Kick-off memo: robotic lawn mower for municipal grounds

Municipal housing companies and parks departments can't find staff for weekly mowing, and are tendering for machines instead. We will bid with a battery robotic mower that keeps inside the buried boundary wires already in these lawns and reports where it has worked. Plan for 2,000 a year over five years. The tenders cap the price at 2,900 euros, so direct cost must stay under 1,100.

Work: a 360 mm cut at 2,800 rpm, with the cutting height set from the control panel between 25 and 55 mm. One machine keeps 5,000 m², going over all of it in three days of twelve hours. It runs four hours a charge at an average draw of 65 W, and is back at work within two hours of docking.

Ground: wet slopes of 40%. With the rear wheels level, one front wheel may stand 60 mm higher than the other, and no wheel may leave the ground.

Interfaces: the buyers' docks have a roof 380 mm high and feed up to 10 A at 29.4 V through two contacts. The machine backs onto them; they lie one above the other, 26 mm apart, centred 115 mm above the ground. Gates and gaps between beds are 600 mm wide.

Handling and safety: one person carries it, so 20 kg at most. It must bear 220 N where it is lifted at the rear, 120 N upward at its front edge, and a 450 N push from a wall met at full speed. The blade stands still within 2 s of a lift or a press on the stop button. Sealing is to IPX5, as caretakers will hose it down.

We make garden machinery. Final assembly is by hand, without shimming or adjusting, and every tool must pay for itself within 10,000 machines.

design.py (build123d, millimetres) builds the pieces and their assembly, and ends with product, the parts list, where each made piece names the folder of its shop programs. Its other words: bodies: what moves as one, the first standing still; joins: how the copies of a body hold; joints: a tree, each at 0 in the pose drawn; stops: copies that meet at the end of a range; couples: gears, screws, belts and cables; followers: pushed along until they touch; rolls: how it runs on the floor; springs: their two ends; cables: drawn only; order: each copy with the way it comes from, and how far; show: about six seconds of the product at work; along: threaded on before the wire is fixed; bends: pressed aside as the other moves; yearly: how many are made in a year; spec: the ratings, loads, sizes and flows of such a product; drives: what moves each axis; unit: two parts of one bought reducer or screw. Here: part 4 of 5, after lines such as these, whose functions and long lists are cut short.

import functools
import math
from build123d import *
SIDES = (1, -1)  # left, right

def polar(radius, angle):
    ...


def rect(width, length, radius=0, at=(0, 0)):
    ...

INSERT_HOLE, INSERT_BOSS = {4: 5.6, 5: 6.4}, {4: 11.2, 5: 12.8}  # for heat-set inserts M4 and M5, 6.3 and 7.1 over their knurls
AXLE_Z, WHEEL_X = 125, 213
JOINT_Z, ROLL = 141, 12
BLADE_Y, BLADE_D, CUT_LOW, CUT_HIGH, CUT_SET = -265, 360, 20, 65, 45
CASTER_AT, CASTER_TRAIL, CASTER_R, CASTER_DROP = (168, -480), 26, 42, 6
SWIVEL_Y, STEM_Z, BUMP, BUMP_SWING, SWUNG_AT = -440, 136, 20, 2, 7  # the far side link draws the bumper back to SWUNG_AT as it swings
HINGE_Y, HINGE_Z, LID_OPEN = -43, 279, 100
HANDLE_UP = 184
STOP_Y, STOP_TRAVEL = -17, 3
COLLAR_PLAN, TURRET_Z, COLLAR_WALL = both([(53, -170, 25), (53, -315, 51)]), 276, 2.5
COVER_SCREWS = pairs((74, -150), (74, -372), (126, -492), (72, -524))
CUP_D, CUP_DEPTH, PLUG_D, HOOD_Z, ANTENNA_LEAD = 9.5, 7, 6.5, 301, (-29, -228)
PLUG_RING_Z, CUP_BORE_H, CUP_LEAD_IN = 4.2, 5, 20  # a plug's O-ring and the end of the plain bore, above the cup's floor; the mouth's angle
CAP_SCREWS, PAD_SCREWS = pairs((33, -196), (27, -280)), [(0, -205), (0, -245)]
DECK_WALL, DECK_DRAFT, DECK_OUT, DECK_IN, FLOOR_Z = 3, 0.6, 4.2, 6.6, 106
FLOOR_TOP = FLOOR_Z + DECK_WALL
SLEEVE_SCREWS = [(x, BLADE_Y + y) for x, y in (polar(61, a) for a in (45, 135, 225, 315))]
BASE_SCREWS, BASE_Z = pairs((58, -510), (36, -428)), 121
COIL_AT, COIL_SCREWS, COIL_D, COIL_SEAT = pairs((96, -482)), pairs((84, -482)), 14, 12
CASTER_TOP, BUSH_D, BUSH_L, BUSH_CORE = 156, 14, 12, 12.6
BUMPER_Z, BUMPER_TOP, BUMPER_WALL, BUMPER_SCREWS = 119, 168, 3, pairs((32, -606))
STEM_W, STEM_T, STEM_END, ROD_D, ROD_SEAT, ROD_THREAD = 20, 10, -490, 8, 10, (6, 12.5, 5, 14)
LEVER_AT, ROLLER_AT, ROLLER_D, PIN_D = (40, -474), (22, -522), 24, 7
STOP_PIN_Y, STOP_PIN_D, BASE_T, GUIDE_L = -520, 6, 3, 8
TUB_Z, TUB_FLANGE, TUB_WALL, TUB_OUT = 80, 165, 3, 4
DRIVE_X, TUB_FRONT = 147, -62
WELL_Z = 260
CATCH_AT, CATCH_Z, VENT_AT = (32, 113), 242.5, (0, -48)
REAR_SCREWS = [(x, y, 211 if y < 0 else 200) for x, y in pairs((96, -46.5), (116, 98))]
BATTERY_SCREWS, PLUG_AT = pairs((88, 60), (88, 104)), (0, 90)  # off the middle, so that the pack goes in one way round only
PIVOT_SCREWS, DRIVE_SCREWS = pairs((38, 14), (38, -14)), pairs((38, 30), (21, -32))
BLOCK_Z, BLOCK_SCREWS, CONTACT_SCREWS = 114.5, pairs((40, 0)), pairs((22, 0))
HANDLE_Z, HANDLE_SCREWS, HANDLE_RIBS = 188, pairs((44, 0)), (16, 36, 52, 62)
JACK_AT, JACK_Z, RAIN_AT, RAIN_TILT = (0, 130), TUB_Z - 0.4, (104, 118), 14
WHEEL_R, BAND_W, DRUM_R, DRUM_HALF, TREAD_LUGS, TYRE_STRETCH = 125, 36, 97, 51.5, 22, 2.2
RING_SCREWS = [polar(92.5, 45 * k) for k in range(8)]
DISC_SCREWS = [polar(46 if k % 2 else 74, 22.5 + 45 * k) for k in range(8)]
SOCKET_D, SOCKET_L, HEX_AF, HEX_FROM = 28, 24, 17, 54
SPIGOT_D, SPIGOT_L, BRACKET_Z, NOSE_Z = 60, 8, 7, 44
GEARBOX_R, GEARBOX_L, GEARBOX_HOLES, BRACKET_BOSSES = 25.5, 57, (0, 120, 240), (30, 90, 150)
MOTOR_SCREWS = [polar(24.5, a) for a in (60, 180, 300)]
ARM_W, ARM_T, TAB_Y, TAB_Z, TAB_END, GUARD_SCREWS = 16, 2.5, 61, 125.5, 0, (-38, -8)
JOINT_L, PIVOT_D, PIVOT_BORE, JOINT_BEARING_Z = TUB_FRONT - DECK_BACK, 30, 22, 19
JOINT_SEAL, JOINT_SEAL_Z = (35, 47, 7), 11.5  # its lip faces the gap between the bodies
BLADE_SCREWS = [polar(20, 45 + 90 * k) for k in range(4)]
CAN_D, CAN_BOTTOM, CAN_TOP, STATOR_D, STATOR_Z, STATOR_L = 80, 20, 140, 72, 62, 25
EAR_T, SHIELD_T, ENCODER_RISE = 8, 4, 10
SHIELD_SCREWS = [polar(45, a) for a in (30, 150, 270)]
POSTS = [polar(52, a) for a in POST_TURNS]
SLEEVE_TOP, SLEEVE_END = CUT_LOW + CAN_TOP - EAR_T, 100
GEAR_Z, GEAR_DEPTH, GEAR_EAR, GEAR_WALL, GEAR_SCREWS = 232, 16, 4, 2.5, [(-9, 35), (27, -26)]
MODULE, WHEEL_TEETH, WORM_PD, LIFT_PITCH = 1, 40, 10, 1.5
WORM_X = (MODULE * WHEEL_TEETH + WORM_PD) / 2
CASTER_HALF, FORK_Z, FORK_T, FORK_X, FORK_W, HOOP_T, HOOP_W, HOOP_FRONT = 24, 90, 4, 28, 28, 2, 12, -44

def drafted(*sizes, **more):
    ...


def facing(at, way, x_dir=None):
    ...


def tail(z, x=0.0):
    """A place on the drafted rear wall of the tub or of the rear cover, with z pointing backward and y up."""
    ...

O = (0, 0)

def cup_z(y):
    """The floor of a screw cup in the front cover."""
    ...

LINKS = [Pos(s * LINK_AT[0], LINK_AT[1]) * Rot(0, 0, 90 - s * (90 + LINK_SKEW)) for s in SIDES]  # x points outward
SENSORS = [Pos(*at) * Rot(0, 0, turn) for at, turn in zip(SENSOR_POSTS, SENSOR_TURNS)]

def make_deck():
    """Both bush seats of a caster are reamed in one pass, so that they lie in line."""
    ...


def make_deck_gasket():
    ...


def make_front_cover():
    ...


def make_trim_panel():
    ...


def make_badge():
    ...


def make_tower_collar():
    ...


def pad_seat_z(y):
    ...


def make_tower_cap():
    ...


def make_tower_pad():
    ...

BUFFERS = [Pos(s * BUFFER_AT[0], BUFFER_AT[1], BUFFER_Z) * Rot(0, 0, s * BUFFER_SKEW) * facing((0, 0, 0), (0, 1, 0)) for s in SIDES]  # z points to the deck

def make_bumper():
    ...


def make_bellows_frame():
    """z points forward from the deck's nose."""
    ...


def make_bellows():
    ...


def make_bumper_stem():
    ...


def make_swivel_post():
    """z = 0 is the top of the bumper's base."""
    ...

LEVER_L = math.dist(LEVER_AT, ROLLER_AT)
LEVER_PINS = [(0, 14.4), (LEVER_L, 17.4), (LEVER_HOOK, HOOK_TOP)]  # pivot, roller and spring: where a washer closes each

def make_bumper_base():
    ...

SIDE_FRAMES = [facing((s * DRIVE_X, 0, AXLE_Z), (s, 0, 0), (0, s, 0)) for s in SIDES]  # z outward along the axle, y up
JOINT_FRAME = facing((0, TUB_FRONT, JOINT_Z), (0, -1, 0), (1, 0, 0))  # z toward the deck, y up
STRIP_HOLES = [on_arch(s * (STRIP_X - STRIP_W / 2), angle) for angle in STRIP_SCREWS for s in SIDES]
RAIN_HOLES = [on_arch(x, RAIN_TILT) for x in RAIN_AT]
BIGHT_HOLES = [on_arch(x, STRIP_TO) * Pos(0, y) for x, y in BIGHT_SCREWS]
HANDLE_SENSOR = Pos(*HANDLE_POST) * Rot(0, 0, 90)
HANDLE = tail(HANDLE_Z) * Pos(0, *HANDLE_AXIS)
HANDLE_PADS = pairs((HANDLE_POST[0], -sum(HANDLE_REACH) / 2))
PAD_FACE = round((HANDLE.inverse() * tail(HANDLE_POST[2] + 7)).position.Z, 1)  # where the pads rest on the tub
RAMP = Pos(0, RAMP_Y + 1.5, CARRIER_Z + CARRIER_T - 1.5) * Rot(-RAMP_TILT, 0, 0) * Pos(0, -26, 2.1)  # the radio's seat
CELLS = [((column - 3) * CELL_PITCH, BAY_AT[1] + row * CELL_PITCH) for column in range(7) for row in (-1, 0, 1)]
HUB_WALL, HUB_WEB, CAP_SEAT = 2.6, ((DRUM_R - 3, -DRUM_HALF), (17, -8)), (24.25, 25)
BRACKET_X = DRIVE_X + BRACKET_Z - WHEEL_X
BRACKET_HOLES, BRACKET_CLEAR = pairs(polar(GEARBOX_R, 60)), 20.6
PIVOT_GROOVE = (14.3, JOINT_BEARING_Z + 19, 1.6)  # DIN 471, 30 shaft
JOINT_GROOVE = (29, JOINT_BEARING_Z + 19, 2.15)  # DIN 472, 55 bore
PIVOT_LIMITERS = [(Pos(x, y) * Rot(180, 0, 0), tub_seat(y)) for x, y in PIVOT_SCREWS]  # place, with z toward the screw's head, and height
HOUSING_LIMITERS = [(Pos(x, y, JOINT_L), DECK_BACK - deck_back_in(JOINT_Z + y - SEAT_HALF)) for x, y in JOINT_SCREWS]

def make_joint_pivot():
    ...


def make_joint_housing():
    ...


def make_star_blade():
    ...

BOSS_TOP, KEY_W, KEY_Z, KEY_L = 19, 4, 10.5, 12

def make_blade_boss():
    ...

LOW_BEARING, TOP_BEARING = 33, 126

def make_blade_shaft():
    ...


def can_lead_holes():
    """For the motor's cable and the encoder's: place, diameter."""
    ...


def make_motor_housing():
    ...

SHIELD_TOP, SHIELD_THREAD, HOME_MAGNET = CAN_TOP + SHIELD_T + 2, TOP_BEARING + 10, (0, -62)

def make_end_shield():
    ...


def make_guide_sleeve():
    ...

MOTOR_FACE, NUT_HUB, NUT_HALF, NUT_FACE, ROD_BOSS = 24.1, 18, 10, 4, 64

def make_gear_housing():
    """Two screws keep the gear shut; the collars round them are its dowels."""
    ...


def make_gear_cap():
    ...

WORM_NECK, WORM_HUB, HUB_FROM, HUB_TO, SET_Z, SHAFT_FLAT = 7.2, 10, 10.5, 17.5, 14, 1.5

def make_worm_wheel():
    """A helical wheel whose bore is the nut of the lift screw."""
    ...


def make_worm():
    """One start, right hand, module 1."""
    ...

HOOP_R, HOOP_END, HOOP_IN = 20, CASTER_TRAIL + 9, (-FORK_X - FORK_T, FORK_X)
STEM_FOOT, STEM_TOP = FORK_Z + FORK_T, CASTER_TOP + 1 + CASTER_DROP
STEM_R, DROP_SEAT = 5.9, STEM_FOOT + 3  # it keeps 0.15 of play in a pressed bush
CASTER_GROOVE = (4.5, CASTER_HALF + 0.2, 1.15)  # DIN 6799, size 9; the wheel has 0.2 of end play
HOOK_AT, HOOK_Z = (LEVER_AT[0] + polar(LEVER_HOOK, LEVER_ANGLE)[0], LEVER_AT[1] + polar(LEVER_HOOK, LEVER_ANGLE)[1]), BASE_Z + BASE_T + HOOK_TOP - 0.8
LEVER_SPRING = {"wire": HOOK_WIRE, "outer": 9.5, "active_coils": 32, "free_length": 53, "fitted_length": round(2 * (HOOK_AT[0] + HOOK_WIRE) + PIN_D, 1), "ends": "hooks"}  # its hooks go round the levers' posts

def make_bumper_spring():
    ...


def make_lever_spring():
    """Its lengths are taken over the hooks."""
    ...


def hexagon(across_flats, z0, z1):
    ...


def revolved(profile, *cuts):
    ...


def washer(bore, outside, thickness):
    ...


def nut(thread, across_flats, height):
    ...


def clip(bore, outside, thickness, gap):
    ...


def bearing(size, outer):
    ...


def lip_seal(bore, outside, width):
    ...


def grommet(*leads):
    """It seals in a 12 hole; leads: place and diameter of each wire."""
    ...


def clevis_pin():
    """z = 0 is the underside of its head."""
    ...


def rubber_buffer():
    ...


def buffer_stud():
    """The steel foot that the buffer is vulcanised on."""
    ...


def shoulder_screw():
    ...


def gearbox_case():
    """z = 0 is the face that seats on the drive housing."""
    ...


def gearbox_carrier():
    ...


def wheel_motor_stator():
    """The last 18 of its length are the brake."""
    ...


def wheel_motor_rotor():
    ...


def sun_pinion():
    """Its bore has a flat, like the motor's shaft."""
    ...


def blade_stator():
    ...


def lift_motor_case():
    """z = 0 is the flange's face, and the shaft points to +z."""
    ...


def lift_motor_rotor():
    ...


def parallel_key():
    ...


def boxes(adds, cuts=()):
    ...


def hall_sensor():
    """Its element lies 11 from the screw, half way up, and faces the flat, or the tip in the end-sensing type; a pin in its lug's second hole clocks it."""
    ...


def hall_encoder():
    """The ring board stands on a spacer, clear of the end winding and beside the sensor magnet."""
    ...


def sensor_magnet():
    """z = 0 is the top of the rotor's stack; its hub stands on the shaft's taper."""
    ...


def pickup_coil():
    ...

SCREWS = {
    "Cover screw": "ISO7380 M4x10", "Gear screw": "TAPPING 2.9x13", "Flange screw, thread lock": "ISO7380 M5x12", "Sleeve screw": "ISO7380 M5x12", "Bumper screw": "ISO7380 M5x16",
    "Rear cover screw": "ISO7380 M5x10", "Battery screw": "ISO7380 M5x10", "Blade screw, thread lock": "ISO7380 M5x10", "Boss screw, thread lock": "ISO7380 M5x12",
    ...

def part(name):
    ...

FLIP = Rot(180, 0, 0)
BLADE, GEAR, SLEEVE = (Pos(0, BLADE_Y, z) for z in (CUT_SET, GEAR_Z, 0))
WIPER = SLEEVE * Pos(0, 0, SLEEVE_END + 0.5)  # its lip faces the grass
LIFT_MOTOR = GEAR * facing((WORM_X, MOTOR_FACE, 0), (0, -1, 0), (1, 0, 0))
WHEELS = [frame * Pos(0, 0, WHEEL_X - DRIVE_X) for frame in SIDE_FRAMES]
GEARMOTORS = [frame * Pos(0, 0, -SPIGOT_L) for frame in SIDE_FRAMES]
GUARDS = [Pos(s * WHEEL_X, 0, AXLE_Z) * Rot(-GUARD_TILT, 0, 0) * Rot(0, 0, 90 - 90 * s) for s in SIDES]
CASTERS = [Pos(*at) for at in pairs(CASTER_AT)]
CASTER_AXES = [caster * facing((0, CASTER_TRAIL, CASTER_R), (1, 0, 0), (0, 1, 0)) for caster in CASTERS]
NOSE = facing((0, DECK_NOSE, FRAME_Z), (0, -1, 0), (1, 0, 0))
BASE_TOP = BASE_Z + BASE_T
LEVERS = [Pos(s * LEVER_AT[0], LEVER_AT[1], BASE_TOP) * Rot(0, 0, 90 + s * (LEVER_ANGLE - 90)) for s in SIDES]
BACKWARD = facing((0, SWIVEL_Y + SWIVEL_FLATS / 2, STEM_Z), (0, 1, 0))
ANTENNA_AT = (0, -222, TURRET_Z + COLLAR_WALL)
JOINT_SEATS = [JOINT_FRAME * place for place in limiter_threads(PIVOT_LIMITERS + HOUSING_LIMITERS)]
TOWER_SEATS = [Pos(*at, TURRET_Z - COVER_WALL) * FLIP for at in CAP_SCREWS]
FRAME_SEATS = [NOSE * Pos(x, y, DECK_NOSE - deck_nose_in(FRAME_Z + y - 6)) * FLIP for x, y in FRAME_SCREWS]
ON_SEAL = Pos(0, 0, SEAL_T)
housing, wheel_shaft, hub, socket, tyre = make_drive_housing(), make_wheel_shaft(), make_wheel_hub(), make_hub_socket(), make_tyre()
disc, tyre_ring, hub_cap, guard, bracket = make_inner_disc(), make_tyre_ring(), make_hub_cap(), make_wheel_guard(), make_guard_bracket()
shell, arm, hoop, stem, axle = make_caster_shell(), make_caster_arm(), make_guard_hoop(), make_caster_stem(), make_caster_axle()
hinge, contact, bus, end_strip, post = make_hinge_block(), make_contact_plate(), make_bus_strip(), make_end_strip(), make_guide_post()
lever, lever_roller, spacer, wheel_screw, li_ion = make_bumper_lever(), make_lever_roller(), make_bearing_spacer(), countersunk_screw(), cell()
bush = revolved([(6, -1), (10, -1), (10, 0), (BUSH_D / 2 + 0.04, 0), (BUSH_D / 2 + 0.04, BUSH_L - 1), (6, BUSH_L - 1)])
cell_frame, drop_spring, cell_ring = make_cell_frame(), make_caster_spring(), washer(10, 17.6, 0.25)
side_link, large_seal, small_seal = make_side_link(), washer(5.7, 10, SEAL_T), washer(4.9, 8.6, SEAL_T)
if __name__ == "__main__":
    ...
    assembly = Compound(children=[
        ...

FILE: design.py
        *[frame * Pos(0, 0, NOSE_Z - 7.5) * lip_seal(20, 32, 7) for frame in SIDE_FRAMES],  # Wheel shaft seal
        *[place * gearbox_case() for place in GEARMOTORS],  # Planetary gearbox
        *[place * gearbox_carrier() for place in GEARMOTORS],  # Planet carrier
        *[place * sun_pinion() for place in GEARMOTORS],  # Sun pinion
        *[place * Pos(*at, -GEARBOX_L - 3) * FLIP * part("Motor screw") for place in GEARMOTORS for at in MOTOR_SCREWS],  # Motor screw
        *[place * wheel_motor_stator() for place in GEARMOTORS],  # Wheel motor stator
        *[place * wheel_motor_rotor() for place in GEARMOTORS],  # Wheel motor rotor
        *[place * Pos(*polar(GEARBOX_R, a), -4) * FLIP * part("Gearbox screw") for place in GEARMOTORS for a in GEARBOX_HOLES],  # Gearbox screw
        *[frame * Pos(*at, 4) * part("Flange screw, thread lock") for frame in SIDE_FRAMES for at in DRIVE_SCREWS],  # Flange screw, thread lock
        *[place * hub for place in WHEELS],  # Wheel hub
        *[place * socket for place in WHEELS],  # Hub socket
        *[place * Pos(0, 0, k * BAND_W) * tyre for place in WHEELS for k in (-1, 0, 1)],  # Tyre
        *[place * Pos(0, 0, -DRUM_HALF) * FLIP * Rot(0, 0, 45) * disc for place in WHEELS],  # Inner disc
        *[place * Pos(0, 0, DRUM_HALF) * tyre_ring for place in WHEELS],  # Tyre ring
        *[place * spot * wheel_screw for place in WHEELS for spot in [*[Pos(*at, DRUM_HALF + 3) for at in RING_SCREWS], *[Pos(*at, -DRUM_HALF - 3) * FLIP for at in DISC_SCREWS]]],  # Wheel screw
        *[place * Pos(0, 0, SOCKET_L / 2) * washer(8.4, 23, 4) for place in WHEELS],  # Axle washer
        *[place * Pos(0, 0, SOCKET_L / 2 + 4) * part("Axle screw, thread lock") for place in WHEELS],  # Axle screw, thread lock
        *[place * Pos(0, 0, CAP_SEAT[1]) * hub_cap for place in WHEELS],  # Hub cap
        *[place * Pos(0, 0, CAP_SEAT[1] - 2) * part("Cap O-ring") for place in WHEELS],  # Cap O-ring
        *[place * guard for place in GUARDS],  # Wheel guard
        *[place * bracket for place in GUARDS],  # Guard bracket
        *[place * Pos(x, s * TAB_Y, TAB_Z - ARM_T) * FLIP * part("Guard screw") for place in GUARDS for x in GUARD_SCREWS for s in SIDES],  # Guard screw
        *[place * facing((BRACKET_X + ARM_T, *at), (1, 0, 0)) * part("Bracket screw") for place in GUARDS for at in BRACKET_HOLES],  # Bracket screw

        JOINT_FRAME * make_joint_pivot(),  # Joint pivot-1
        JOINT_FRAME * make_joint_housing(),  # Joint housing-1
        JOINT_FRAME * Pos(0, 0, JOINT_BEARING_Z) * bearing("3006", True),  # Joint bearing outer-1
        JOINT_FRAME * Pos(0, 0, JOINT_BEARING_Z) * bearing("3006", False),  # Joint bearing inner-1
        JOINT_FRAME * Pos(0, 0, JOINT_SEAL_Z) * lip_seal(*JOINT_SEAL),  # Joint seal-1
        JOINT_FRAME * Pos(0, 0, PIVOT_GROOVE[1]) * clip(2 * PIVOT_GROOVE[0], 35, 1.5, 5),  # Pivot circlip-1
        JOINT_FRAME * Pos(0, 0, JOINT_GROOVE[1]) * clip(50.4, 2 * JOINT_GROOVE[0], 2, 12),  # Joint circlip-1
        JOINT_FRAME * Pos(0, 0, 0.75) * part("Pivot O-ring"),  # Pivot O-ring-1
        JOINT_FRAME * Pos(0, 0, JOINT_L - 0.75) * part("Housing O-ring"),  # Housing O-ring-1
        *[JOINT_FRAME * place * Pos(0, 0, -0.55) * part("Limiter O-ring") for place, _ in PIVOT_LIMITERS + HOUSING_LIMITERS],  # Limiter O-ring
        *[place * washer(5.3, 15, 2) for place in JOINT_SEATS],  # Joint washer
        *[place * Pos(0, 0, 2) * part("Flange screw, thread lock") for place in JOINT_SEATS],  # Flange screw, thread lock

        Pos() * make_deck(),  # Deck-1
        Pos() * make_deck_gasket(),  # Deck gasket-1
        Pos() * make_front_cover(),  # Front cover-1
        Pos() * make_trim_panel(),  # Trim panel-1
        *[Pos(x, y, cup_z(y) + PLUG_RING_Z) * part("Trim O-ring") for x, y in COVER_SCREWS],  # Trim O-ring
        Pos() * make_badge(),  # Badge-1
        Pos() * make_tower_collar(),  # Tower collar-1
        Pos() * make_tower_cap(),  # Tower cap-1
        Pos() * make_tower_pad(),  # Tower pad-1
        Pos(*ANTENNA_AT) * boxes([drafted(rect(34, 34, 4), 0, 10, 0)]),  # Antenna-1
        Pos(*ANTENNA_LEAD, TURRET_Z) * grommet((O, 1.8)),  # Antenna grommet-1
        *[Pos(x, y, cup_z(y)) * part("Cover screw") for x, y in COVER_SCREWS],  # Cover screw
        *[Pos(x, y, cup_z(y) - 2) * part("Cover insert") for x, y in COVER_SCREWS],  # Cover insert
        *[Pos(*at, TURRET_Z + COLLAR_WALL) * FLIP * part("Cover insert") for at in CAP_SCREWS],  # Cover insert
        *[place * ON_SEAL * part("Tower screw") for place in TOWER_SEATS],  # Tower screw
        *[Pos(x, y, pad_seat_z(y) - 2) * FLIP * part("Pad screw") for x, y in PAD_SCREWS],  # Pad screw
        *[place * hall_sensor() for place in SENSORS],  # Hall sensor
        HANDLE_SENSOR * hall_sensor(),  # End-sensing Hall sensor-1
        *[place * Pos(0, 0, 3) * part("Sensor screw") for place in SENSORS],  # Sensor screw
        *[Pos(*at, FLOOR_TOP) * Rot(0, 0, turn) * pickup_coil() for at, turn in zip(COIL_AT, (0, 180))],  # Pickup coil
        *[Pos(*at, FLOOR_TOP + COIL_SEAT + 3) * part("Sensor screw") for at in COIL_SCREWS],  # Sensor screw
        HANDLE_SENSOR * Pos(0, 0, 3) * part("Sensor screw"),  # Sensor screw-7
        *[Pos(*at, TUB_Z) * FLIP * part("Insert") for at in BATTERY_SCREWS],  # Insert
        *[Pos(*at) * FLIP * part("Insert") for at in REAR_SCREWS],  # Insert
        *[Pos(*at, FLOOR_TOP) * part("Insert") for at in SLEEVE_SCREWS],  # Insert
        *[Pos(*at, STEM_Z + STEM_T / 2) * FLIP * part("Insert") for at in BUMPER_SCREWS],  # Insert
        *[frame * Pos(*at) * part("Insert") for frame in SIDE_FRAMES for at in DRIVE_SCREWS],  # Insert
        *[place * part("Magnet") for place in (Pos(*CATCH_AT, CATCH_Z - 3), Pos(*CATCH_AT, CATCH_Z + 0.3), BLADE * Pos(*HOME_MAGNET, CAN_TOP - 3), HANDLE * Pos(*HANDLE_PADS[1], PAD_FACE + 0.2))],  # Magnet

        SLEEVE * make_guide_sleeve(),  # Guide sleeve-1
        WIPER * lip_seal(CAN_D - 0.2, 88, 5.5),  # Sleeve wiper-1
        SLEEVE * Pos(0, 0, FLOOR_TOP + 0.75) * part("Sleeve O-ring"),  # Sleeve O-ring-1
        *[Pos(*at, FLOOR_TOP + 4) * part("Sleeve screw") for at in SLEEVE_SCREWS],  # Sleeve screw
        *[SLEEVE * Pos(*at, SLEEVE_TOP) * post for at in POSTS],  # Guide post
        *[GEAR * Pos(*at, GEAR_EAR) * part("Post screw") for at in POSTS],  # Post screw
        GEAR * make_gear_housing(),  # Gear housing-1
        GEAR * make_gear_cap(),  # Gear cap-1
        *[GEAR * Pos(*at, GEAR_EAR) * part("Gear screw") for at in GEAR_SCREWS],  # Gear screw
        GEAR * make_worm_wheel(),  # Worm wheel-1
        GEAR * facing((WORM_X, 0, 0), (0, 1, 0), (-1, 0, 0)) * make_worm(),  # Worm-1
        GEAR * Pos(WORM_X, SET_Z, SHAFT_FLAT + 4) * revolved([(0, -4), (1.15, -4), (1.5, -3.64), (1.5, 0), (0, 0)], hexagon(1.5, -1.5, 1)),  # Worm screw, thread lock-1
        LIFT_MOTOR * lift_motor_case(),  # Lift motor-1
        LIFT_MOTOR * lift_motor_rotor(),  # Lift motor rotor-1
        BLADE * Pos(0, 0, SHIELD_THREAD + 90) * part("Lift screw"),  # Lift screw-1
        BLADE * Pos(0, 0, SHIELD_TOP) * nut(10, 16, 5),  # Jam nut-1
        BLADE * make_motor_housing(),  # Motor housing-1
        BLADE * can_lead_holes()[0][0] * Pos(0, 0, -5) * washer(4.6, 6.2, 6),  # Lead grommet-1
        BLADE * can_lead_holes()[1][0] * Pos(0, 0, -5) * washer(2.2, 3.65, 6),  # Encoder grommet-1
        BLADE * make_end_shield(),  # End shield-1
        *[BLADE * Pos(*at, CAN_TOP + SHIELD_T) * part("Shield screw") for at in SHIELD_SCREWS],  # Shield screw
        BLADE * blade_stator(),  # Blade motor stator-1
        BLADE * Pos(0, 0, STATOR_Z) * washer(18.04, 42, STATOR_L),  # Blade motor rotor-1
        BLADE * Pos(0, 0, STATOR_Z + STATOR_L + 8) * hall_encoder(),  # Hall encoder-1
        BLADE * Pos(0, 0, STATOR_Z + STATOR_L) * sensor_magnet(),  # Sensor magnet-1
        BLADE * Pos(0, 0, TOP_BEARING) * bearing("6001", True),  # Bearing 6001 outer-1
        BLADE * Pos(0, 0, TOP_BEARING) * bearing("6001", False),  # Bearing 6001 inner-1
        BLADE * Pos(0, 0, TOP_BEARING + 7.9) * washer(21, 27, 1.2),  # Wave washer-1
        BLADE * Pos(0, 0, CAN_BOTTOM + 8) * FLIP * lip_seal(15, 26, 7),  # Blade shaft seal-1
        BLADE * make_blade_shaft(),  # Blade shaft-1
        BLADE * Pos(3.5, 0, KEY_Z) * parallel_key(),  # Key-1
        BLADE * make_blade_boss(),  # Blade boss-1
        BLADE * Pos(0, 0, -2) * washer(5.3, 15, 2),  # Boss washer-1
        BLADE * Pos(0, 0, -2) * FLIP * part("Boss screw, thread lock"),  # Boss screw, thread lock-1
        BLADE * make_star_blade(),  # Star blade-1
        *[BLADE * Pos(*at) * FLIP * part("Blade screw, thread lock") for at in BLADE_SCREWS],  # Blade screw, thread lock

        *[place * arm for place in CASTERS],  # Caster arm
        *[place * hoop for place in CASTERS],  # Guard hoop
        *[place * stem for place in CASTERS],  # Caster stem
        *[place * axle for place in CASTER_AXES],  # Caster axle
        *[place * turn * shell for place in CASTER_AXES for turn in (Pos(), FLIP)],  # Caster shell
        *[place * Pos(0, 0, z) * bearing("6001", True) for place in CASTER_AXES for z in (CASTER_HALF - 8, -CASTER_HALF)],  # Bearing 6001 outer
        *[place * Pos(0, 0, z) * bearing("6001", False) for place in CASTER_AXES for z in (CASTER_HALF - 8, -CASTER_HALF)],  # Bearing 6001 inner
        *[place * Pos(0, 0, CASTER_GROOVE[1]) * clip(9, 18.5, 1.1, 7.6) for place in CASTER_AXES],  # Caster clip
        *[place * spot * bush for place in CASTERS for spot in (Pos(0, 0, FLOOR_Z), Pos(0, 0, CASTER_TOP) * FLIP)],  # Caster bush
        *[place * Pos(0, 0, DROP_SEAT) * drop_spring for place in CASTERS],  # Caster spring
        *[place * Pos(0, 0, STEM_TOP) * washer(6.4, 20, 3) for place in CASTERS],  # Ring magnet
        *[spot * part("Caster screw, thread lock") for c, a in zip(CASTERS, CASTER_AXES) for spot in (c * Pos(0, 0, FORK_Z) * FLIP, a * Pos(0, 0, HOOP_IN[0] - HOOP_T) * FLIP, a * Pos(0, 0, HOOP_IN[1] + HOOP_T), c * Pos(0, 0, STEM_TOP + 3))],  # Caster screw, thread lock

        Pos() * make_bumper(),  # Bumper-1
        *[place * rubber_buffer() for place in BUFFERS],  # Buffer
        *[place * buffer_stud() for place in BUFFERS],  # Buffer stud
        *[place * Pos(0, 0, -BUMPER_WALL) * FLIP * nut(6, 10, 7) for place in BUFFERS],  # Buffer nut
        NOSE * make_bellows(),  # Bellows-1
        NOSE * make_bellows_frame(),  # Bellows frame-1
        *[place * ON_SEAL * part("Frame screw") for place in FRAME_SEATS],  # Frame screw
        *[place * side_link for place in LINKS],  # Side link
        Pos(0, 0, STEM_Z) * make_bumper_stem(),  # Bumper stem-1
        *[Pos(*at, STEM_Z - STEM_T / 2) * FLIP * part("Bumper screw") for at in BUMPER_SCREWS],  # Bumper screw
        Pos(0, STOP_PIN_Y, STEM_Z + STEM_T / 2) * clevis_pin(),  # Stop pin-1
        Pos(0, STOP_PIN_Y, BASE_Z) * FLIP * part("Bumper magnet"),  # Bumper magnet-1
        BACKWARD * shoulder_screw(),  # Slide rod-1
        facing((0, STEM_END, STEM_Z), (0, 1, 0)) * make_bumper_spring(),  # Bumper spring-1
        Pos(0, 0, BASE_Z) * make_bumper_base(),  # Bumper base-1
        *[Pos(*at, BASE_TOP) * part("Base screw") for at in BASE_SCREWS],  # Base screw
        Pos(0, SWIVEL_Y, BASE_TOP) * make_swivel_post(),  # Swivel post-1
        Pos(0, SWIVEL_Y, BASE_TOP - 4.25) * clip(9, 18.5, 1.1, 7.6),  # Post clip-1
        *[place * lever for place in LEVERS],  # Bumper lever
        *[place * Pos(LEVER_L, 0, 5) * lever_roller for place in LEVERS],  # Lever roller
        *[place * Pos(x, 0, z) * washer(4.3, 9, 0.8) for place in LEVERS for x, z in LEVER_PINS],  # Lever washer
        *[place * Pos(x, 0, z + 0.8) * part("Lever screw") for place in LEVERS for x, z in LEVER_PINS],  # Lever screw
        facing((-LEVER_SPRING["fitted_length"] / 2, HOOK_AT[1], HOOK_Z), (1, 0, 0), (0, 1, 0)) * make_lever_spring(),  # Lever spring-1
    ])


# ---------------------------------------------------------------- the product

def copies(name, *numbers):
    return [f"{name}-{k}" for k in numbers]


def first(count, name, skip=0):
    return copies(name, *range(skip + 1, skip + count + 1))


def of(k, *names):
    """Copy k of each of these pieces."""
    return [f"{name}-{k}" for name in names]


def put(things, way=None, travel=0, **more):
    step = {"put": [things] if isinstance(things, str) else things, **more}
    return {**step, "from": list(way), "travel": travel} if way else step


def group(name, steps, way, travel):
    return [{"group": name, "steps": steps}, put("@" + name, way, travel)]


def outward(place, sign=1):
    return [round(sign * v, 4) for v in Plane(place).z_dir]


def hinge_joint(name, on, moves, at, axis, **more):
    return {"name": name, "type": "hinge", "on": on, "moves": moves, "at": list(at), "axis": list(axis), **more}


def thread(male, d, pitch, z0, z1):
    return {"threads": [{"male": male, "d": d, "pitch": pitch, "from": [0, 0, z0], "to": [0, 0, z1]}]}


def unit(name, material, finish, grams=None, **more):
    return {"bought": name, "material": material, "finish": finish, **({"grams": grams} if grams else {}), **more}


UP, DOWN, AHEAD, BEHIND, LEFT, RIGHT = (0, 0, 1), (0, 0, -1), (0, -1, 0), (0, 1, 0), (1, 0, 0), (-1, 0, 0)
HANDS = ((1, "left", LEFT, RIGHT), (2, "right", RIGHT, LEFT))
WHITE, BROWN, BLACK, GREY = "#eceee8 plastic", "#a98673 plastic", "#232426 plastic", "#54575b plastic"
MADE = {
    ("ASA", WHITE): ["Front cover", "Trim panel", "Tower cap", "Rear cover"], ("ASA", BROWN): ["Tower pad", "Lid"], ("ASA", "#dccdb0 plastic"): ["Badge"],
    ("ASA", BLACK): ["Tower collar", "Hinge block", "Stop bezel", "Hub cap", "Bellows frame"], ("ASA", GREY): ["Wheel guard"], ("ASA", "#8e8a84 plastic"): ["Stop cap"],
    ("PP", GREY): ["Deck"], ("PP-GF30", BLACK): ["Rear tub", "Caster shell"], ("PC-ABS", "#38393b plastic"): ["Bumper"], ("PC-ABS V0", BLACK): ["Battery tray", "Battery case", "Cell frame", "Board carrier", "Contact block"],
    ("PA6-GF30", BLACK): ["Wheel hub", "Inner disc", "Tyre ring", "Gear housing", "Gear cap", "Bumper base", "Rear handle", "Handle mount"],
    ("PA6-GF30", "#e4e2cc plastic"): ["Bumper lever"], ("acetal (POM)", BLACK): ["Lever roller"], ("rubber NR", "black rubber"): ["Tyre"], ("rubber EPDM", "black rubber"): ["Bellows"], ("rubber EPDM", "#46484b rubber"): ["Side link"],
    ("aluminium A380", "aluminium"): ["Drive housing", "Joint pivot", "Joint housing", "Guide sleeve", "End shield"], ("aluminium A380", "#5a5d60 paint"): ["Motor housing"],
    ("aluminium 6063-T6", "black anodised aluminium"): ["Heat sink"], ("aluminium 6061-T6", "aluminium"): ["Blade boss", "Bumper stem", "Swivel post"], ("stainless steel 420", "stainless steel"): ["Star blade"],
    ("stainless steel 303", "stainless steel"): ["Wheel shaft", "Bearing spacer", "Hub socket", "Blade shaft", "Caster stem", "Caster axle"],
    ("stainless steel 304", "stainless steel"): ["Guard bracket", "Caster arm", "Guard hoop", "Trim strip", "Contact plate", "Guide post", "Bumper spring", "Lever spring", "Caster spring"],
    ("free-cutting steel 11SMnPb30", "steel"): ["Worm"], ("phosphor bronze", "bronze"): ["Worm wheel"], ("steel DC01", "nickel"): ["Bus strip", "End strip"], ("FR4", "green"): ["Power board", "Logic board"],
}
TAPPED = {"Worm wheel": thread(False, 10, LIFT_PITCH, -NUT_HALF, NUT_HALF), "End shield": thread(False, 10, LIFT_PITCH, SHIELD_THREAD, SHIELD_TOP),
          "Worm": {"threads": [{"male": False, "d": 3, "pitch": 0.5, "from": [0, WORM_HUB / 2, SET_Z], "to": [0, SHAFT_FLAT, SET_Z]}]}}
GEARBOX, WHEEL_MOTOR = "planetary gearbox 42 mm, three stages, 150:1, 15 N m", "brushless motor 42 mm 24 V 45 W 4800 rpm with Hall encoder and spring-applied brake, 0.05 N m, 4 W"
BLADE_MOTOR = "frameless brushless motor 72x25, 8 poles, 24 V 150 W"
BUFFER = "rubber buffer type D 20x30 with an M6x18 stud, 55 Shore A"
BOUGHT = {
    **{name: unit(f"heat-set insert M{d}x8 for a {INSERT_HOLE[d]} hole", "brass", "brass", **thread(False, d, pitch, 0, -8)) for name, d, pitch in (("Cover insert", 4, 0.7), ("Insert", 5, 0.8))},
    **{name: {"bought": size, **({"finish": "stainless steel"} if size.startswith(("ISO", "TAPPING")) else {})} for name, size in SCREWS.items()},
    **{f"Bearing 6002 {which}": {"bought": "BEARING 6002"} for which in ("inner", "outer")},
    **{f"Bearing 6001 {which}": unit("sealed ball bearing 6001-2RS, 12x28x8", "steel", "steel", grams) for which, grams in (("inner", 7), ("outer", 15))},
    "Needle bearing outer": unit("needle bearing NKI 15/16, 15x27x16", "steel", "steel", 27), "Needle bearing inner": unit("needle bearing NKI 15/16, 15x27x16", "steel", "steel", 12),
    "Joint bearing outer": unit("double-row ball bearing 3006-2RS, 30x55x19", "steel", "steel", 105), "Joint bearing inner": unit("double-row ball bearing 3006-2RS, 30x55x19", "steel", "steel", 55),
    "Planetary gearbox": unit(GEARBOX, "steel", "blackened steel", 280, threads=[{"male": False, "d": 3, "pitch": 0.5, "from": [*at, -GEARBOX_L], "to": [*at, 6 - GEARBOX_L]} for at in MOTOR_SCREWS]),
    "Planet carrier": unit(GEARBOX, "steel", "steel", 170), "Sun pinion": unit(GEARBOX, "steel", "steel", 4),
    "Wheel motor stator": unit(WHEEL_MOTOR, "steel", "black paint", 460), "Wheel motor rotor": unit(WHEEL_MOTOR, "steel", "steel", 100),
    "Blade motor stator": unit(BLADE_MOTOR, "steel", "copper", 520), "Blade motor rotor": unit(BLADE_MOTOR, "steel", "blackened steel", 210),
    "Hall encoder": unit("Hall encoder ring board on a 10 mm spacer, three sensors, 5 V", "FR4", "green", 12), "Sensor magnet": unit("encoder magnet wheel 42x16, 8 poles, nylon-bonded ferrite", "PA6", BLACK, 28),
    "Power switch": unit("latching push-button on/off switch M12, 36 V 2 A, IP67", "PA6", BLACK, 6, **thread(True, 12, 0.75, 0, -11)), "Power switch nut": unit("panel nut M12x0.75", "brass", "nickel", **thread(False, 12, 0.75, 0, 2.5)),

    "Switch gasket": unit("flat gasket 12x16x0.6", "rubber EPDM", "black rubber"), "Friction washer": unit("rubber washer 5x9x1.2", "rubber EPDM", "black rubber"), "Handle pin": unit("pin 5x129 with a knurled middle", "stainless steel", "stainless steel"),
    "Contact stud": unit("flush-head clinch stud M4x8 for stainless sheet", "stainless steel", "stainless steel", **thread(True, 4, 0.7, 0, -7)), "Contact nut": {"bought": "ISO10511 M4", "finish": "stainless steel"},
    "Ring terminal": unit("tinned crimp ring terminal M4 for 1.5 mm2, with adhesive heat-shrink", "copper", "nickel"), "Cell ring": unit("self-adhesive insulating ring for 18650 cells, 10x17.6x0.25", "PET", "white plastic"),
    "Buffer": unit(BUFFER, "rubber NR", "black rubber"), "Buffer stud": unit(BUFFER, "steel", "zinc steel", **thread(True, 6, 1, 0, -18)), "Buffer nut": {"bought": "ISO7040 M6", "finish": "stainless steel"},
    "Stop pin": unit("clevis pin ISO 2341 A 6x20", "stainless steel", "stainless steel"), "Joint washer": unit("thick washer DIN 7349 M5, 5.3x15x2", "stainless steel", "stainless steel"),
    "Lift motor": unit("DC motor 28 mm 24 V 6 W 4000 rpm with Hall encoder and suppression capacitors", "steel", "zinc steel", 70),
    "Lift motor rotor": unit("DC motor 28 mm 24 V 6 W 4000 rpm with Hall encoder and suppression capacitors", "steel", "steel", 35),
    "Stop switch": unit("stop switch M16, 2 NC contacts, 30 V 3 A, IP67", "PA6", BLACK, 18, **thread(True, 16, 1, 0, -13)), "Stop plunger": unit("stop switch M16, 2 NC contacts, 30 V 3 A, IP67", "PA6", BLACK, 1),
    "Stop gasket": unit("flat gasket 16x24x0.6", "rubber EPDM", "black rubber"),
    "Switch nut": unit("panel nut M16x1", "brass", "nickel", **thread(False, 16, 1, 0, 4)), "Electrode nut": {"bought": "ISO4032 M4"}, "Radio nut": {"bought": "ISO10511 M3"}, "Worm screw, thread lock": {"bought": "ISO4026 M3x4"}, "Jam nut": {"bought": "ISO4035 M10"},
    "Winter socket": {"bought": "JACK 5.5x2.1"}, "Socket nut": {"bought": "ISO4035 M8x1"}, "Socket cap": unit("dust cap for a 10 mm socket", "rubber EPDM", "#2255bb rubber"),
    "Touchscreen": unit("touchscreen module 4.3 inch, 5 V 1.5 W, with cover glass and sealing tape", "glass", "#101114 plastic", 120),
    "Radio module": unit("GNSS, GSM and Bluetooth radio module, 5 V", "FR4", "green", 18), "Antenna": unit("GNSS and GSM antenna 34x34, self-adhesive", "ABS", BLACK, 30),
    "Hall sensor": unit("potted Hall sensor, 5 V, on at 28 mT and off at 22 mT", "PA6", BLACK, 3), "Pickup coil": unit("potted boundary wire pickup coil 14x36 with lug", "PA6", BLACK, 18),
    "End-sensing Hall sensor": unit("potted Hall sensor, end-sensing, 5 V, on at 5 mT and off at 3.5 mT", "PA6", BLACK, 3),
    "Cell": unit("lithium-ion cell 18650, 3.7 V 3.45 Ah, for 1 C charge, steel can", "steel", "#3f9a5a paint", 48), "Cell pad": unit("self-adhesive insulating foam pad 3 mm", "foam", "black rubber"),
    "Battery manager": unit("battery management module 7S for 25.9 V 10.35 Ah, with protection, thermistor, Bluetooth and blade plug", "FR4", "green", 45),
    "Thermal pad": unit("thermal pad 0.5 mm, 3 W/mK", "silicone", "#7d8fa8 rubber"), "Battery socket": unit("battery blade socket with a funnelled mouth, 30 A", "PA6", BLACK, 10),
    "Deck gasket": unit("self-adhesive EPDM sponge seal 3x2.6, closed loop", "foam", "black rubber"), "Rear gasket": unit("self-adhesive EPDM sponge seal 3.5x3, closed loop", "foam", "black rubber"),
    "Plug gasket": unit("self-adhesive EPDM sponge seal 5.5x2.75, closed loop", "foam", "black rubber"), "Vent membrane": unit("sound and pressure vent 14 mm on a self-adhesive PET ring, IP67", "PET", "white plastic"),
    "Lead grommet": unit("rubber grommet sleeve 4.5x6.2x6", "rubber CR", "black rubber"), "Encoder grommet": unit("rubber grommet sleeve 2x3.6x6", "rubber CR", "black rubber"),
    "Contact grommet": unit("sealing grommet 12 mm for two 2.2 mm wires", "rubber CR", "black rubber"), "Antenna grommet": unit("sealing grommet 12 mm for one 1.8 mm lead", "rubber CR", "black rubber"),
    "Large sealing washer": unit("bonded sealing washer 5.7x10x1 with an NBR lip", "stainless steel", "stainless steel"), "Small sealing washer": unit("bonded sealing washer 4.9x8.6x1 with an NBR lip", "stainless steel", "stainless steel"),
    "Socket gasket": unit("flat gasket 8x10x0.5", "rubber EPDM", "black rubber"), "Hinge pin": unit("pin 3x32 with a knurled end", "stainless steel", "stainless steel"),
    "Wave washer": unit("wave spring washer 21x27x0.3, free height 2.3", "spring steel", "blackened steel", 0.6, flexible=True),
    "Wheel shaft seal": unit("shaft seal 20x32x7", "rubber NBR", "black rubber"), "Joint seal": unit("shaft seal 35x47x7", "rubber NBR", "black rubber"), "Blade shaft seal": unit("shaft seal 15x26x7", "rubber NBR", "black rubber"), "Sleeve wiper": unit("rod wiper seal 80x88x5.5", "rubber NBR", "black rubber"),
    "Caster clip": {"bought": "DIN6799 9"}, "Post clip": {"bought": "DIN6799 9"}, "Lever washer": {"bought": "ISO7089 M4"},
    "Drive circlip": unit("circlip DIN 472 32x1.2", "spring steel", "blackened steel", flexible=True), "Joint circlip": unit("circlip DIN 472 55x2", "spring steel", "blackened steel", flexible=True),
    "Pivot circlip": unit("circlip DIN 471 30x1.5", "spring steel", "blackened steel", flexible=True), "Shaft clip": unit("circlip DIN 471 15x1", "spring steel", "blackened steel", flexible=True),
    "Axle washer": unit("thick washer DIN 6340 M8, 8.4x23x4", "stainless steel", "stainless steel"), "Boss washer": unit("thick washer DIN 7349 M5, 5.3x15x2", "stainless steel", "stainless steel"),
    "Wheel screw": unit("countersunk thread-forming screw 3.5x13", "stainless steel", "stainless steel", **thread(True, 3.5, -1.575, -1.75, -13)),
    "Slide rod": unit("shoulder screw ISO 7379 8x70 M6", "stainless steel", "stainless steel", **thread(True, 6, 1, -70, -81)), "Key": unit("parallel key DIN 6885 4x4x12", "steel", "steel"),
    "Caster bush": unit("flanged polymer plain bush 12x14x12", "acetal (POM)", "#d9cf8c plastic"), "Ring magnet": unit("ring magnet 20x6.4x3, nylon-bonded NdFeB, 0.55 T", "PA6", BLACK, 4),
}

BODIES = {
    "rear": ["Rear tub-1"],
    "deck": [*of(1, "Deck", "Deck gasket", "Front cover", "Trim panel", "Badge", "Tower collar", "Tower cap", "Tower pad", "Antenna", "Antenna grommet", "Joint housing", "Joint bearing outer", "Joint seal", "Joint circlip", "Housing O-ring",
                 "Guide sleeve", "Sleeve wiper", "Sleeve O-ring", "Gear housing", "Gear cap", "Lift motor", "Bellows", "Bellows frame", "Bumper base"),
             *first(8, "Cover screw"), *first(12, "Cover insert"), *first(2, "Pad screw"), *first(2, "Pickup coil"), *first(2, "Sensor screw", 4), *first(3, "Guide post"), *first(3, "Post screw"), *first(4, "Insert", 8), *first(4, "Flange screw, thread lock", 12),
             *first(8, "Trim O-ring"), *first(4, "Joint washer", 4), *first(4, "Limiter O-ring", 4), *first(8, "Small sealing washer", 4), *first(2, "Side link"), *first(2, "Gear screw"),
             *[c for name in ("Tower screw", "Hall sensor", "Sensor screw", "Sleeve screw", "Caster bush", "Frame screw", "Base screw") for c in first(4, name)], *copies("Lever washer", 1, 4), *copies("Lever screw", 1, 4)],
    "blade carriage": [*of(1, "Motor housing", "End shield", "Lift screw", "Jam nut", "Blade motor stator", "Hall encoder", "Lead grommet", "Encoder grommet", "Bearing 6001 outer", "Wave washer", "Blade shaft seal"), *of(3, "Bearing 6002 outer", "Magnet"), *first(3, "Shield screw")],
    "blade": [*of(1, "Blade shaft", "Blade motor rotor", "Sensor magnet", "Bearing 6001 inner", "Key", "Blade boss", "Boss washer", "Boss screw, thread lock", "Star blade"), "Bearing 6002 inner-3", *first(4, "Blade screw, thread lock")],
    "lift nut": ["Worm wheel-1"], "lift rotor": of(1, "Worm", "Worm screw, thread lock", "Lift motor rotor"), "bumper swivel": of(1, "Swivel post", "Post clip"),
    "bumper": [*of(1, "Bumper", "Bumper stem", "Stop pin", "Bumper magnet", "Slide rod"), *first(2, "Insert", 12), *[c for name in ("Bumper screw", "Buffer", "Buffer stud", "Buffer nut") for c in first(2, name)]],
    "lid": ["Lid-1", "Magnet-2"], "handle": ["Rear handle-1", "Magnet-4"], "socket cap": ["Socket cap-1"], "stop button": of(1, "Stop cap", "Stop plunger"),
}
JOINTS = [
    hinge_joint("body roll", "rear", "deck", (0, TUB_FRONT - JOINT_BEARING_Z - 10, JOINT_Z), BEHIND, range=[-ROLL, ROLL], holds_by="load", lifted=True),  # uneven ground works it
    {"name": "blade lift", "type": "slide", "on": "deck", "moves": "blade carriage", "at": [0, BLADE_Y, SLEEVE_TOP - 20], "axis": UP, "range": [CUT_LOW - CUT_SET, CUT_HIGH - CUT_SET]},
    hinge_joint("blade", "blade carriage", "blade", (0, BLADE_Y, CUT_SET + LOW_BEARING), UP),
    hinge_joint("lift nut", "deck", "lift nut", (0, BLADE_Y, GEAR_Z), UP), hinge_joint("lift rotor", "deck", "lift rotor", (WORM_X, BLADE_Y, GEAR_Z), BEHIND),
    hinge_joint("bumper swivel", "deck", "bumper swivel", (0, SWIVEL_Y, BASE_TOP), UP, range=[-BUMP_SWING, BUMP_SWING], after={"bumper": SWUNG_AT}),
    {"name": "bumper", "type": "slide", "on": "bumper swivel", "moves": "bumper", "at": [0, SWIVEL_Y, STEM_Z], "axis": BEHIND, "range": [0, BUMP]},
    hinge_joint("lid", "rear", "lid", (0, HINGE_Y, HINGE_Z), LEFT, range=[0, LID_OPEN], holds_by="hand"),  # two magnets hold it shut, and it stays open past centre
    hinge_joint("handle", "rear", "handle", [round(v, 3) for v in HANDLE.position], LEFT, range=[0, HANDLE_UP], holds_by=of(1, "Friction washer", "Rear handle")),
    {"name": "socket cap", "type": "slide", "on": "rear", "moves": "socket cap", "at": [*JACK_AT, TUB_Z], "axis": DOWN, "range": [0, 10], "comes_out": True, "holds_by": of(1, "Socket cap", "Winter socket")},
    {"name": "stop button", "type": "slide", "on": "rear", "moves": "stop button", "at": [0, STOP_Y, WELL_Z + 12], "axis": DOWN, "range": [0, STOP_TRAVEL], "holds_by": of(1, "Stop switch", "Stop plunger")},
]
JOINS = [
    # The knurled inserts are pressed in hot, and each side link's other bead is pressed into the bumper
    *[[f"Insert-{k + 1}", host + "-1", "press"] for k, host in enumerate(["Rear tub"] * 4 + ["Rear cover"] * 4 + ["Deck"] * 4 + ["Bumper"] * 2 + ["Rear tub"] * 8)],
    *[[c, "Deck-1", "press"] for c in first(8, "Cover insert") + first(4, "Caster bush") + first(2, "Side link")], *[[c, "Tower cap-1", "press"] for c in first(4, "Cover insert", 8)],
    *[[c, host, "press"] for c in first(8, "Trim O-ring") for host in of(1, "Trim panel", "Front cover")],
    *[[*of(1, a, b), how] for a, b, how in [
        ("Rear gasket", "Rear cover", "glue"), ("Deck gasket", "Front cover", "glue"), ("Touchscreen", "Rear cover", "glue"), ("Badge", "Front cover", "glue"), ("Antenna", "Tower collar", "glue"),
        ("Stop cap", "Stop plunger", "glue"), ("Bumper magnet", "Stop pin", "glue"), ("Vent membrane", "Rear cover", "glue"), ("Plug gasket", "Battery case", "glue"), ("Battery case", "Battery tray", "weld"), ("Battery manager", "Cell pad", "glue"),
        ("Joint bearing outer", "Joint housing", "press"), ("Joint seal", "Joint housing", "press"), ("Joint bearing inner", "Joint pivot", "press"), ("Sleeve wiper", "Guide sleeve", "press"),
        ("Blade motor stator", "Motor housing", "glue"), ("Blade motor rotor", "Blade shaft", "glue"), ("Hall encoder", "Blade motor stator", "glue"), ("Blade shaft seal", "Motor housing", "press"), ("Lead grommet", "Motor housing", "press"),
        ("Encoder grommet", "Motor housing", "press"), ("Contact grommet", "Rear tub", "press"), ("Antenna grommet", "Front cover", "press"),
        ("Bearing 6001 outer", "End shield", "glue"), ("Bearing 6001 inner", "Blade shaft", "press"), ("Stop pin", "Bumper stem", "glue"),
        ("Sensor magnet", "Blade shaft", "glue"), ("Handle pin", "Handle mount", "press")]],
    ["Bearing 6002 outer-3", "Motor housing-1", "press"], ["Bearing 6002 inner-3", "Blade shaft-1", "press"],
    ["Magnet-1", "Rear cover-1", "glue"], ["Magnet-2", "Lid-1", "glue"], ["Magnet-3", "End shield-1", "glue"], ["Magnet-4", "Rear handle-1", "glue"],
    *[[*of(k + 1, "Cell ring", "Cell"), "glue"] for k in range(len(CELLS))], *[[c, frame, "press"] for c in first(len(CELLS), "Cell") for frame in first(2, "Cell frame")],
    *[[c, "Battery tray-1", "glue"] for c in [*first(3, "Bus strip"), "End strip-1"]], *[[c, "Cell pad-1", "glue"] for c in first(3, "Bus strip", 3)],
    *[[f"Cell-{k + 1}", strip, "weld"] for k in range(len(CELLS))
      for strip in (f"Bus strip-{k // 6 + 1}" if k < 18 else "End strip-1", f"Bus strip-{(k - 3) // 6 + 4}" if k > 2 else "End strip-2")],
]
DRIVE_STEPS, WHEEL_STEPS, CASTER_STEPS, LEVER_STEPS = [], [], [], []
for k, hand, out, back in HANDS:
    s, j = out[0], k - 1
    shells, caster_screws = first(2, "Caster shell", 2 * j), first(4, "Caster screw, thread lock", 4 * j)
    outers, inners = (first(2, f"Bearing 6001 {which}", 2 * j + 1) for which in ("outer", "inner"))
    BODIES |= {
        f"{hand} wheel": [*of(k, "Wheel hub", "Hub socket", "Inner disc", "Tyre ring", "Axle washer", "Axle screw, thread lock", "Hub cap", "Cap O-ring", "Wheel shaft", "Needle bearing inner", "Bearing 6002 inner", "Bearing spacer", "Shaft clip", "Planet carrier"),
                          *first(3, "Tyre", 3 * j), *first(16, "Wheel screw", 16 * j)],
        f"{hand} rotor": of(k, "Wheel motor rotor", "Sun pinion"), f"{hand} caster": [*of(k, "Caster arm", "Guard hoop", "Caster stem", "Caster axle", "Caster clip", "Ring magnet"), *inners, *caster_screws],
        f"{hand} caster wheel": shells + outers, f"{hand} lever": [f"Bumper lever-{k}", *first(2, "Lever washer", 3 * j + 1), *first(2, "Lever screw", 3 * j + 1)], f"{hand} roller": of(k, "Lever roller"),
    }
    JOINTS += [
        hinge_joint(f"{hand} wheel", "rear", f"{hand} wheel", (s * WHEEL_X, 0, AXLE_Z), LEFT), hinge_joint(f"{hand} rotor", "rear", f"{hand} rotor", (s * 55, 0, AXLE_Z), LEFT),
        {"name": f"{hand} caster", "type": "turn-slide", "on": "deck", "moves": f"{hand} caster", "at": [s * CASTER_AT[0], CASTER_AT[1], FLOOR_Z + 25], "axis": UP, "range": [-CASTER_DROP, 0], "holds_by": "load", "lifted": True},
        hinge_joint(f"{hand} caster wheel", f"{hand} caster", f"{hand} caster wheel", (s * CASTER_AT[0], CASTER_AT[1] + CASTER_TRAIL, CASTER_R), LEFT),
        hinge_joint(f"{hand} lever", "deck", f"{hand} lever", (s * LEVER_AT[0], LEVER_AT[1], BASE_TOP + 7), (0, 0, s), range=[0, 4]),
        hinge_joint(f"{hand} roller", f"{hand} lever", f"{hand} roller", (s * ROLLER_AT[0], ROLLER_AT[1], STEM_Z), UP),
    ]
    JOINS += [[*of(k, a, b), how] for a, b, how in [  # flats carry the torque, and a removable retaining compound keeps them from fretting
        ("Needle bearing outer", "Drive housing", "press"), ("Needle bearing inner", "Wheel shaft", "press"), ("Bearing 6002 outer", "Drive housing", "press"), ("Bearing 6002 inner", "Wheel shaft", "press"),
        ("Wheel shaft seal", "Drive housing", "press"), ("Planet carrier", "Wheel shaft", "glue"), ("Sun pinion", "Wheel motor rotor", "glue"),
        ("Wheel hub", "Hub socket", "overmould"), ("Cap O-ring", "Hub cap", "press"), ("Cap O-ring", "Wheel hub", "press"), ("Hinge pin", "Hinge block", "press"),
        ("Contact stud", "Contact plate", "press")]]
    JOINS += [[*shells, "weld"], *[[a, b, "press"] for a, b in zip(outers, shells)]]
    DRIVE_STEPS += [put(first(4, "Insert", 14 + 4 * j), out, 12)] + group(f"{hand} drive", [
        # The needle bearing is pressed home by its outer ring; a sleeve from the gearbox's side backs its inner ring while the shaft goes in
        put(f"Drive housing-{k}"), put(of(k, "Needle bearing outer", "Needle bearing inner"), out, 45),
        *group(f"{hand} shaft", [put(f"Wheel shaft-{k}"), put(of(k, "Bearing 6002 outer", "Bearing 6002 inner"), back, 56), put(f"Bearing spacer-{k}", back, 48)], out, 70),
        put(f"Shaft clip-{k}", back, 26), put(f"Drive circlip-{k}", out, 50), put(f"Wheel shaft seal-{k}", out, 45), put(of(k, "Planetary gearbox", "Planet carrier", "Sun pinion"), back, 20),
        put(first(3, "Gearbox screw", 3 * j), back, 15), put(of(k, "Wheel motor stator", "Wheel motor rotor"), back, 15), put(first(3, "Motor screw", 3 * j), back, 12), put(f"Drive O-ring-{k}", back, 148)], out, 153) + [put(first(4, "Flange screw, thread lock", 4 * j), out, 14)]
    WHEEL_STEPS += [
        *group(f"{hand} guard", [put(f"Guard bracket-{k}"), put(f"Wheel guard-{k}", outward(GUARDS[j]), 45), put(first(4, "Guard screw", 4 * j), outward(GUARDS[j], -1), 15)], out, 80),
        put(first(2, "Bracket screw", 2 * j), out, 14),
        *group(f"{hand} wheel", [  # the hub is moulded round its socket, and the tyres are stretched over the drum
            put(f"Hub socket-{k}"), put(f"Wheel hub-{k}", out, 70), put(f"Tyre ring-{k}", out, 10), put(first(8, "Wheel screw", 16 * j), out, 15), *[put(c, back, 110) for c in first(3, "Tyre", 3 * j)[::-1]],
            put(f"Inner disc-{k}", back, 10), put(first(8, "Wheel screw", 16 * j + 8), back, 15)], out, 115),
        put(f"Axle washer-{k}", out, 50), put(f"Axle screw, thread lock-{k}", out, 65), *group(f"{hand} hub cap", [put(f"Hub cap-{k}"), put(f"Cap O-ring-{k}", back, 8)], out, 45)]
    CASTER_STEPS += group(f"{hand} caster", [
        put(f"Caster arm-{k}"), put(f"Caster stem-{k}", UP, 10), put(caster_screws[0], DOWN, 15),
        *group(f"{hand} caster wheel", [put(shells[0]), put(shells[1], RIGHT, 10), put([outers[0], inners[0]], LEFT, 12), put([outers[1], inners[1]], RIGHT, 12), put(f"Caster axle-{k}", RIGHT, 60), put(f"Caster clip-{k}", DOWN, 55)], LEFT, 50),
        put(f"Guard hoop-{k}", AHEAD, 90), put(caster_screws[1], RIGHT, 15), put(caster_screws[2], LEFT, 15), put(f"Caster spring-{k}", UP, 70)], DOWN, 135) + [put(f"Ring magnet-{k}", UP, 70), put(caster_screws[3], UP, 70)]
    LEVER_STEPS += [put(f"Bumper lever-{k}", UP, 20), put(f"Lever roller-{k}", UP, 20), put(first(2, "Lever washer", 3 * j), UP, 15), put(first(2, "Lever screw", 3 * j), UP, 15)]

TAIL_OUT, TAIL_IN, COVER_OUT = outward(tail(BLOCK_Z)), outward(tail(BLOCK_Z), -1), outward(tail(HANDLE_Z))
ORDER = [
    put("Rear tub-1"), put(first(4, "Insert"), DOWN, 12),
    *group("joint", [put("Joint housing-1"), put("Joint seal-1", AHEAD, 45), put(of(1, "Joint bearing outer", "Joint bearing inner"), AHEAD, 36), put("Joint circlip-1", AHEAD, 16), put("Joint pivot-1", BEHIND, 45),
                     put("Pivot circlip-1", AHEAD, 16), put(["Pivot O-ring-1", *first(4, "Limiter O-ring")], BEHIND, 7), put(["Housing O-ring-1", *first(4, "Limiter O-ring", 4)], AHEAD, 7)], AHEAD, 20),
    put(first(4, "Joint washer"), BEHIND, 5), put(first(4, "Flange screw, thread lock", 8), BEHIND, 14), *DRIVE_STEPS,
    *group("deck", [put("Deck-1"), put(first(8, "Cover insert") + first(4, "Insert", 8) + copies("Caster bush", 2, 4) + first(2, "Pickup coil"), UP, 130), put(copies("Caster bush", 1, 3), DOWN, 80),
                    put("Bellows-1", AHEAD, 10), put("Bellows frame-1", AHEAD, 55), put(first(4, "Small sealing washer", 8), BEHIND, 5), put(first(4, "Frame screw"), BEHIND, 13)], AHEAD, 40),
    put(first(4, "Joint washer", 4), AHEAD, 5), put(first(4, "Flange screw, thread lock", 12), AHEAD, 14), put(first(2, "Hall sensor", 2), UP, 120), put(first(4, "Sensor screw", 2), UP, 120),
    *group("bumper base", [put("Bumper base-1"), put("Swivel post-1", UP, 15), put("Post clip-1", AHEAD, 110), *LEVER_STEPS], UP, 110), put(first(4, "Base screw"), UP, 110),
    put("Bumper stem-1", AHEAD, 100), *group("stop pin", [put("Stop pin-1"), put("Bumper magnet-1", DOWN, 5)], UP, 110), put("Bumper spring-1", UP, 100), put("Slide rod-1", BEHIND, 84), put("Lever spring-1", UP, 90),
    put(copies("Lever washer", 3, 6), UP, 90), put(copies("Lever screw", 3, 6), UP, 90),
    *group("bumper", [put("Bumper-1"), put(first(2, "Insert", 12), DOWN, 45),
                      *[step for k, place in enumerate(BUFFERS, 1) for step in (put(of(k, "Buffer", "Buffer stud"), outward(place), 22), put(f"Buffer nut-{k}", path=[[15.5 * v for v in outward(place, -1)], [0, 0, -20]]))]], UP, 130),
    put(first(2, "Bumper screw"), DOWN, 45), put(first(2, "Side link"), DOWN, 45),
    *CASTER_STEPS, put(first(2, "Hall sensor"), UP, 110), put(first(2, "Sensor screw"), UP, 110),
    *group("sleeve", [put("Guide sleeve-1"), put("Sleeve wiper-1", DOWN, 10), put("Sleeve O-ring-1", DOWN, 15)], UP, 130), put(first(4, "Sleeve screw"), UP, 130),
    put(first(3, "Guide post"), UP, 90),
    *group("blade motor", [
        put("Motor housing-1"), put("Blade shaft seal-1", DOWN, 25), put("Blade motor stator-1", UP, 90), put("Hall encoder-1", UP, 50), *[put(c, outward(BLADE * place), 10) for c, (place, _) in zip(of(1, "Lead grommet", "Encoder grommet"), can_lead_holes())],
        *group("spindle", [put("Blade shaft-1"), put("Blade motor rotor-1", UP, 75), put("Sensor magnet-1", UP, 50), put(of(3, "Bearing 6002 outer", "Bearing 6002 inner"), DOWN, 45), put(of(1, "Bearing 6001 outer", "Bearing 6001 inner"), UP, 12)], UP, 145),
        put("Wave washer-1", UP, 10), put("End shield-1", UP, 20), put(first(3, "Shield screw"), UP, 15), put("Lift screw-1", UP, 15), put("Jam nut-1", UP, 90), put("Magnet-3", DOWN, 10),
        # The gear is packed with grease, screwed shut and spun down the lift screw as a whole, while nothing stands in its way
        {"group": "lift gear", "steps": [
            put("Gear housing-1"), *group("worm drive", [put("Worm wheel-1"), *group("lift motor", [put(of(1, "Lift motor", "Lift motor rotor")), put("Worm-1", AHEAD, 30), put("Worm screw, thread lock-1", UP, 8)], LEFT, 20)], UP, 25),
            put("Gear cap-1", UP, 25), put(first(2, "Gear screw"), UP, 15)]},
        put("@lift gear", UP, 65, lead=LIFT_PITCH, at=[0, BLADE_Y, GEAR_Z])], UP, 190),
    put(first(3, "Post screw"), UP, 105),
    *group("front cover", [put("Front cover-1"), put("Deck gasket-1", DOWN, 70), put("Badge-1", UP, 10), put("Antenna grommet-1", UP, 10), put("Tower collar-1", UP, 60), put("Antenna-1", UP, 10),
                           *group("tower cap", [put("Tower cap-1"), put(first(4, "Cover insert", 8), DOWN, 16), put("Tower pad-1", UP, 20), put(first(2, "Pad screw"), DOWN, 50)], UP, 30),
                           put(first(4, "Small sealing washer", 4), DOWN, 110), put(first(4, "Tower screw"), DOWN, 110)], UP, 140),
    put(first(8, "Cover screw"), UP, 120), *group("trim", [put("Trim panel-1"), put(first(8, "Trim O-ring"), DOWN, 8)], UP, 135),
    put("Socket gasket-1", DOWN, 5), put("Winter socket-1", DOWN, 16), put("Socket nut-1", UP, 100), put("Socket cap-1", DOWN, 10), put("Battery socket-1", UP, 75), put(first(2, "Socket screw"), UP, 70),
    put("End-sensing Hall sensor-1", UP, 40), put("Sensor screw-7", UP, 40), put("Contact grommet-1", TAIL_OUT, 10),
    *group("contacts", [put("Contact block-1"), *[step for k in (1, 2) for step in group(f"contact {k}", [
        put(f"Contact plate-{k}"), put(f"Contact stud-{k}", TAIL_OUT, 10), put(f"Ring terminal-{k}", TAIL_IN, 10), put(f"Contact nut-{k}", TAIL_IN, 10)], TAIL_OUT, 12)], put(first(4, "Contact screw"), TAIL_OUT, 12)], TAIL_OUT, 20),
    put(first(2, "Block screw"), TAIL_OUT, 30),
    *group("carrier", [put("Board carrier-1"), put("Radio module-1", outward(RAMP), 30), put(first(2, "Radio screw"), outward(RAMP), 20), put(first(2, "Radio nut"), outward(RAMP, -1), 10)], UP, 50),
    put(first(4, "Carrier screw"), UP, 50), put("Logic board-1", UP, 40),
    *group("power board", [put("Power board-1"), put("Thermal pad-1", UP, 40), put("Heat sink-1", UP, 40), put(first(2, "Sink screw"), DOWN, 12)], UP, 40), put(first(8, "Board screw"), UP, 40),
    *group("rear cover", [
        put("Rear cover-1"), put("Rear gasket-1", DOWN, 10), put(first(4, "Insert", 4), DOWN, 55), put("Magnet-1", UP, 30), put("Touchscreen-1", UP, 50), put("Trim strip-1", UP, 60),
        *[put(f"Strip screw-{k + 1}", outward(place), 10) for k, place in enumerate(STRIP_HOLES + BIGHT_HOLES)],
        put(first(2, "Small sealing washer", 2), outward(RAIN_HOLES[0]), 5), put(first(2, "Rain electrode"), outward(RAIN_HOLES[0]), 12), put(first(2, "Electrode nut"), outward(RAIN_HOLES[0], -1), 15),
        put("Switch gasket-1", UP, 30), put("Power switch-1", UP, 45), put("Power switch nut-1", DOWN, 70),
        put("Handle mount-1", COVER_OUT, 10), put(first(2, "Small sealing washer"), outward(tail(HANDLE_Z), -1), 5), put(first(2, "Tail screw"), outward(tail(HANDLE_Z), -1), 14),
        put("Vent membrane-1", UP, 30), put("Bezel O-ring-1", UP, 30), put("Stop bezel-1", UP, 30), put("Stop gasket-1", UP, 30), put(of(1, "Stop switch", "Stop plunger"), UP, 60), put("Switch nut-1", DOWN, 90),
        put("Stop cap-1", UP, 15), put(first(2, "Hinge block"), UP, 30), put(first(2, "Hinge screw"), UP, 35),
        *group("lid", [put("Lid-1"), put("Magnet-2", DOWN, 10)], UP, 50), put("Hinge pin-1", LEFT, 115), put("Hinge pin-2", RIGHT, 115)], UP, 70),
    put(first(4, "Large sealing washer"), DOWN, 145), put(first(4, "Rear cover screw"), DOWN, 145),
    *group("handle", [put("Rear handle-1"), put("Magnet-4", outward(tail(HANDLE_Z), -1), 6)], COVER_OUT, 20), put(first(2, "Friction washer"), COVER_OUT, 14), put("Handle pin-1", LEFT, 135), *WHEEL_STEPS,
    *group("battery", [
        put("Battery tray-1"), *group("cells", [
            put("Cell frame-1"), put(first(len(CELLS), "Cell"), UP, 15), put("Cell frame-2", UP, 15), *[put([f"Cell ring-{k + 1}" for k in range(len(CELLS)) if k // 3 % 2 == down], way, 5) for down, way in enumerate((UP, DOWN))],
            put([*first(3, "Bus strip"), "End strip-1"], DOWN, 10), put([*first(3, "Bus strip", 3), "End strip-2"], UP, 10)], UP, 25),
        put("Cell pad-1", UP, 10), put("Battery manager-1", UP, 10), put("Battery case-1", UP, 70), put("Plug gasket-1", UP, 12)], DOWN, 95), put(first(4, "Battery screw"), DOWN, 30),
    put("Key-1", LEFT, 10), put("Blade boss-1", DOWN, 25), put("Boss washer-1", DOWN, 15), put("Boss screw, thread lock-1", DOWN, 20), put("Star blade-1", DOWN, 20), put(first(4, "Blade screw, thread lock"), DOWN, 20),
]


def cable(d, finish, **points):
    """A cable through points on one body after another, in the order given."""
    spots = [(body.replace("_", " "), Vector(p)) for body, run in points.items() for p in run]
    legs = [(b - a).normalized() for (_, a), (_, b) in zip(spots, spots[1:])]
    ways = [(a + b).normalized() for a, b in zip(legs[:1] + legs, legs + legs[-1:])]
    return {"d": d, "finish": finish, "through": [[body, [round(v, 1) for v in p], [round(v, 3) for v in way]] for (body, p), way in zip(spots, ways)]}
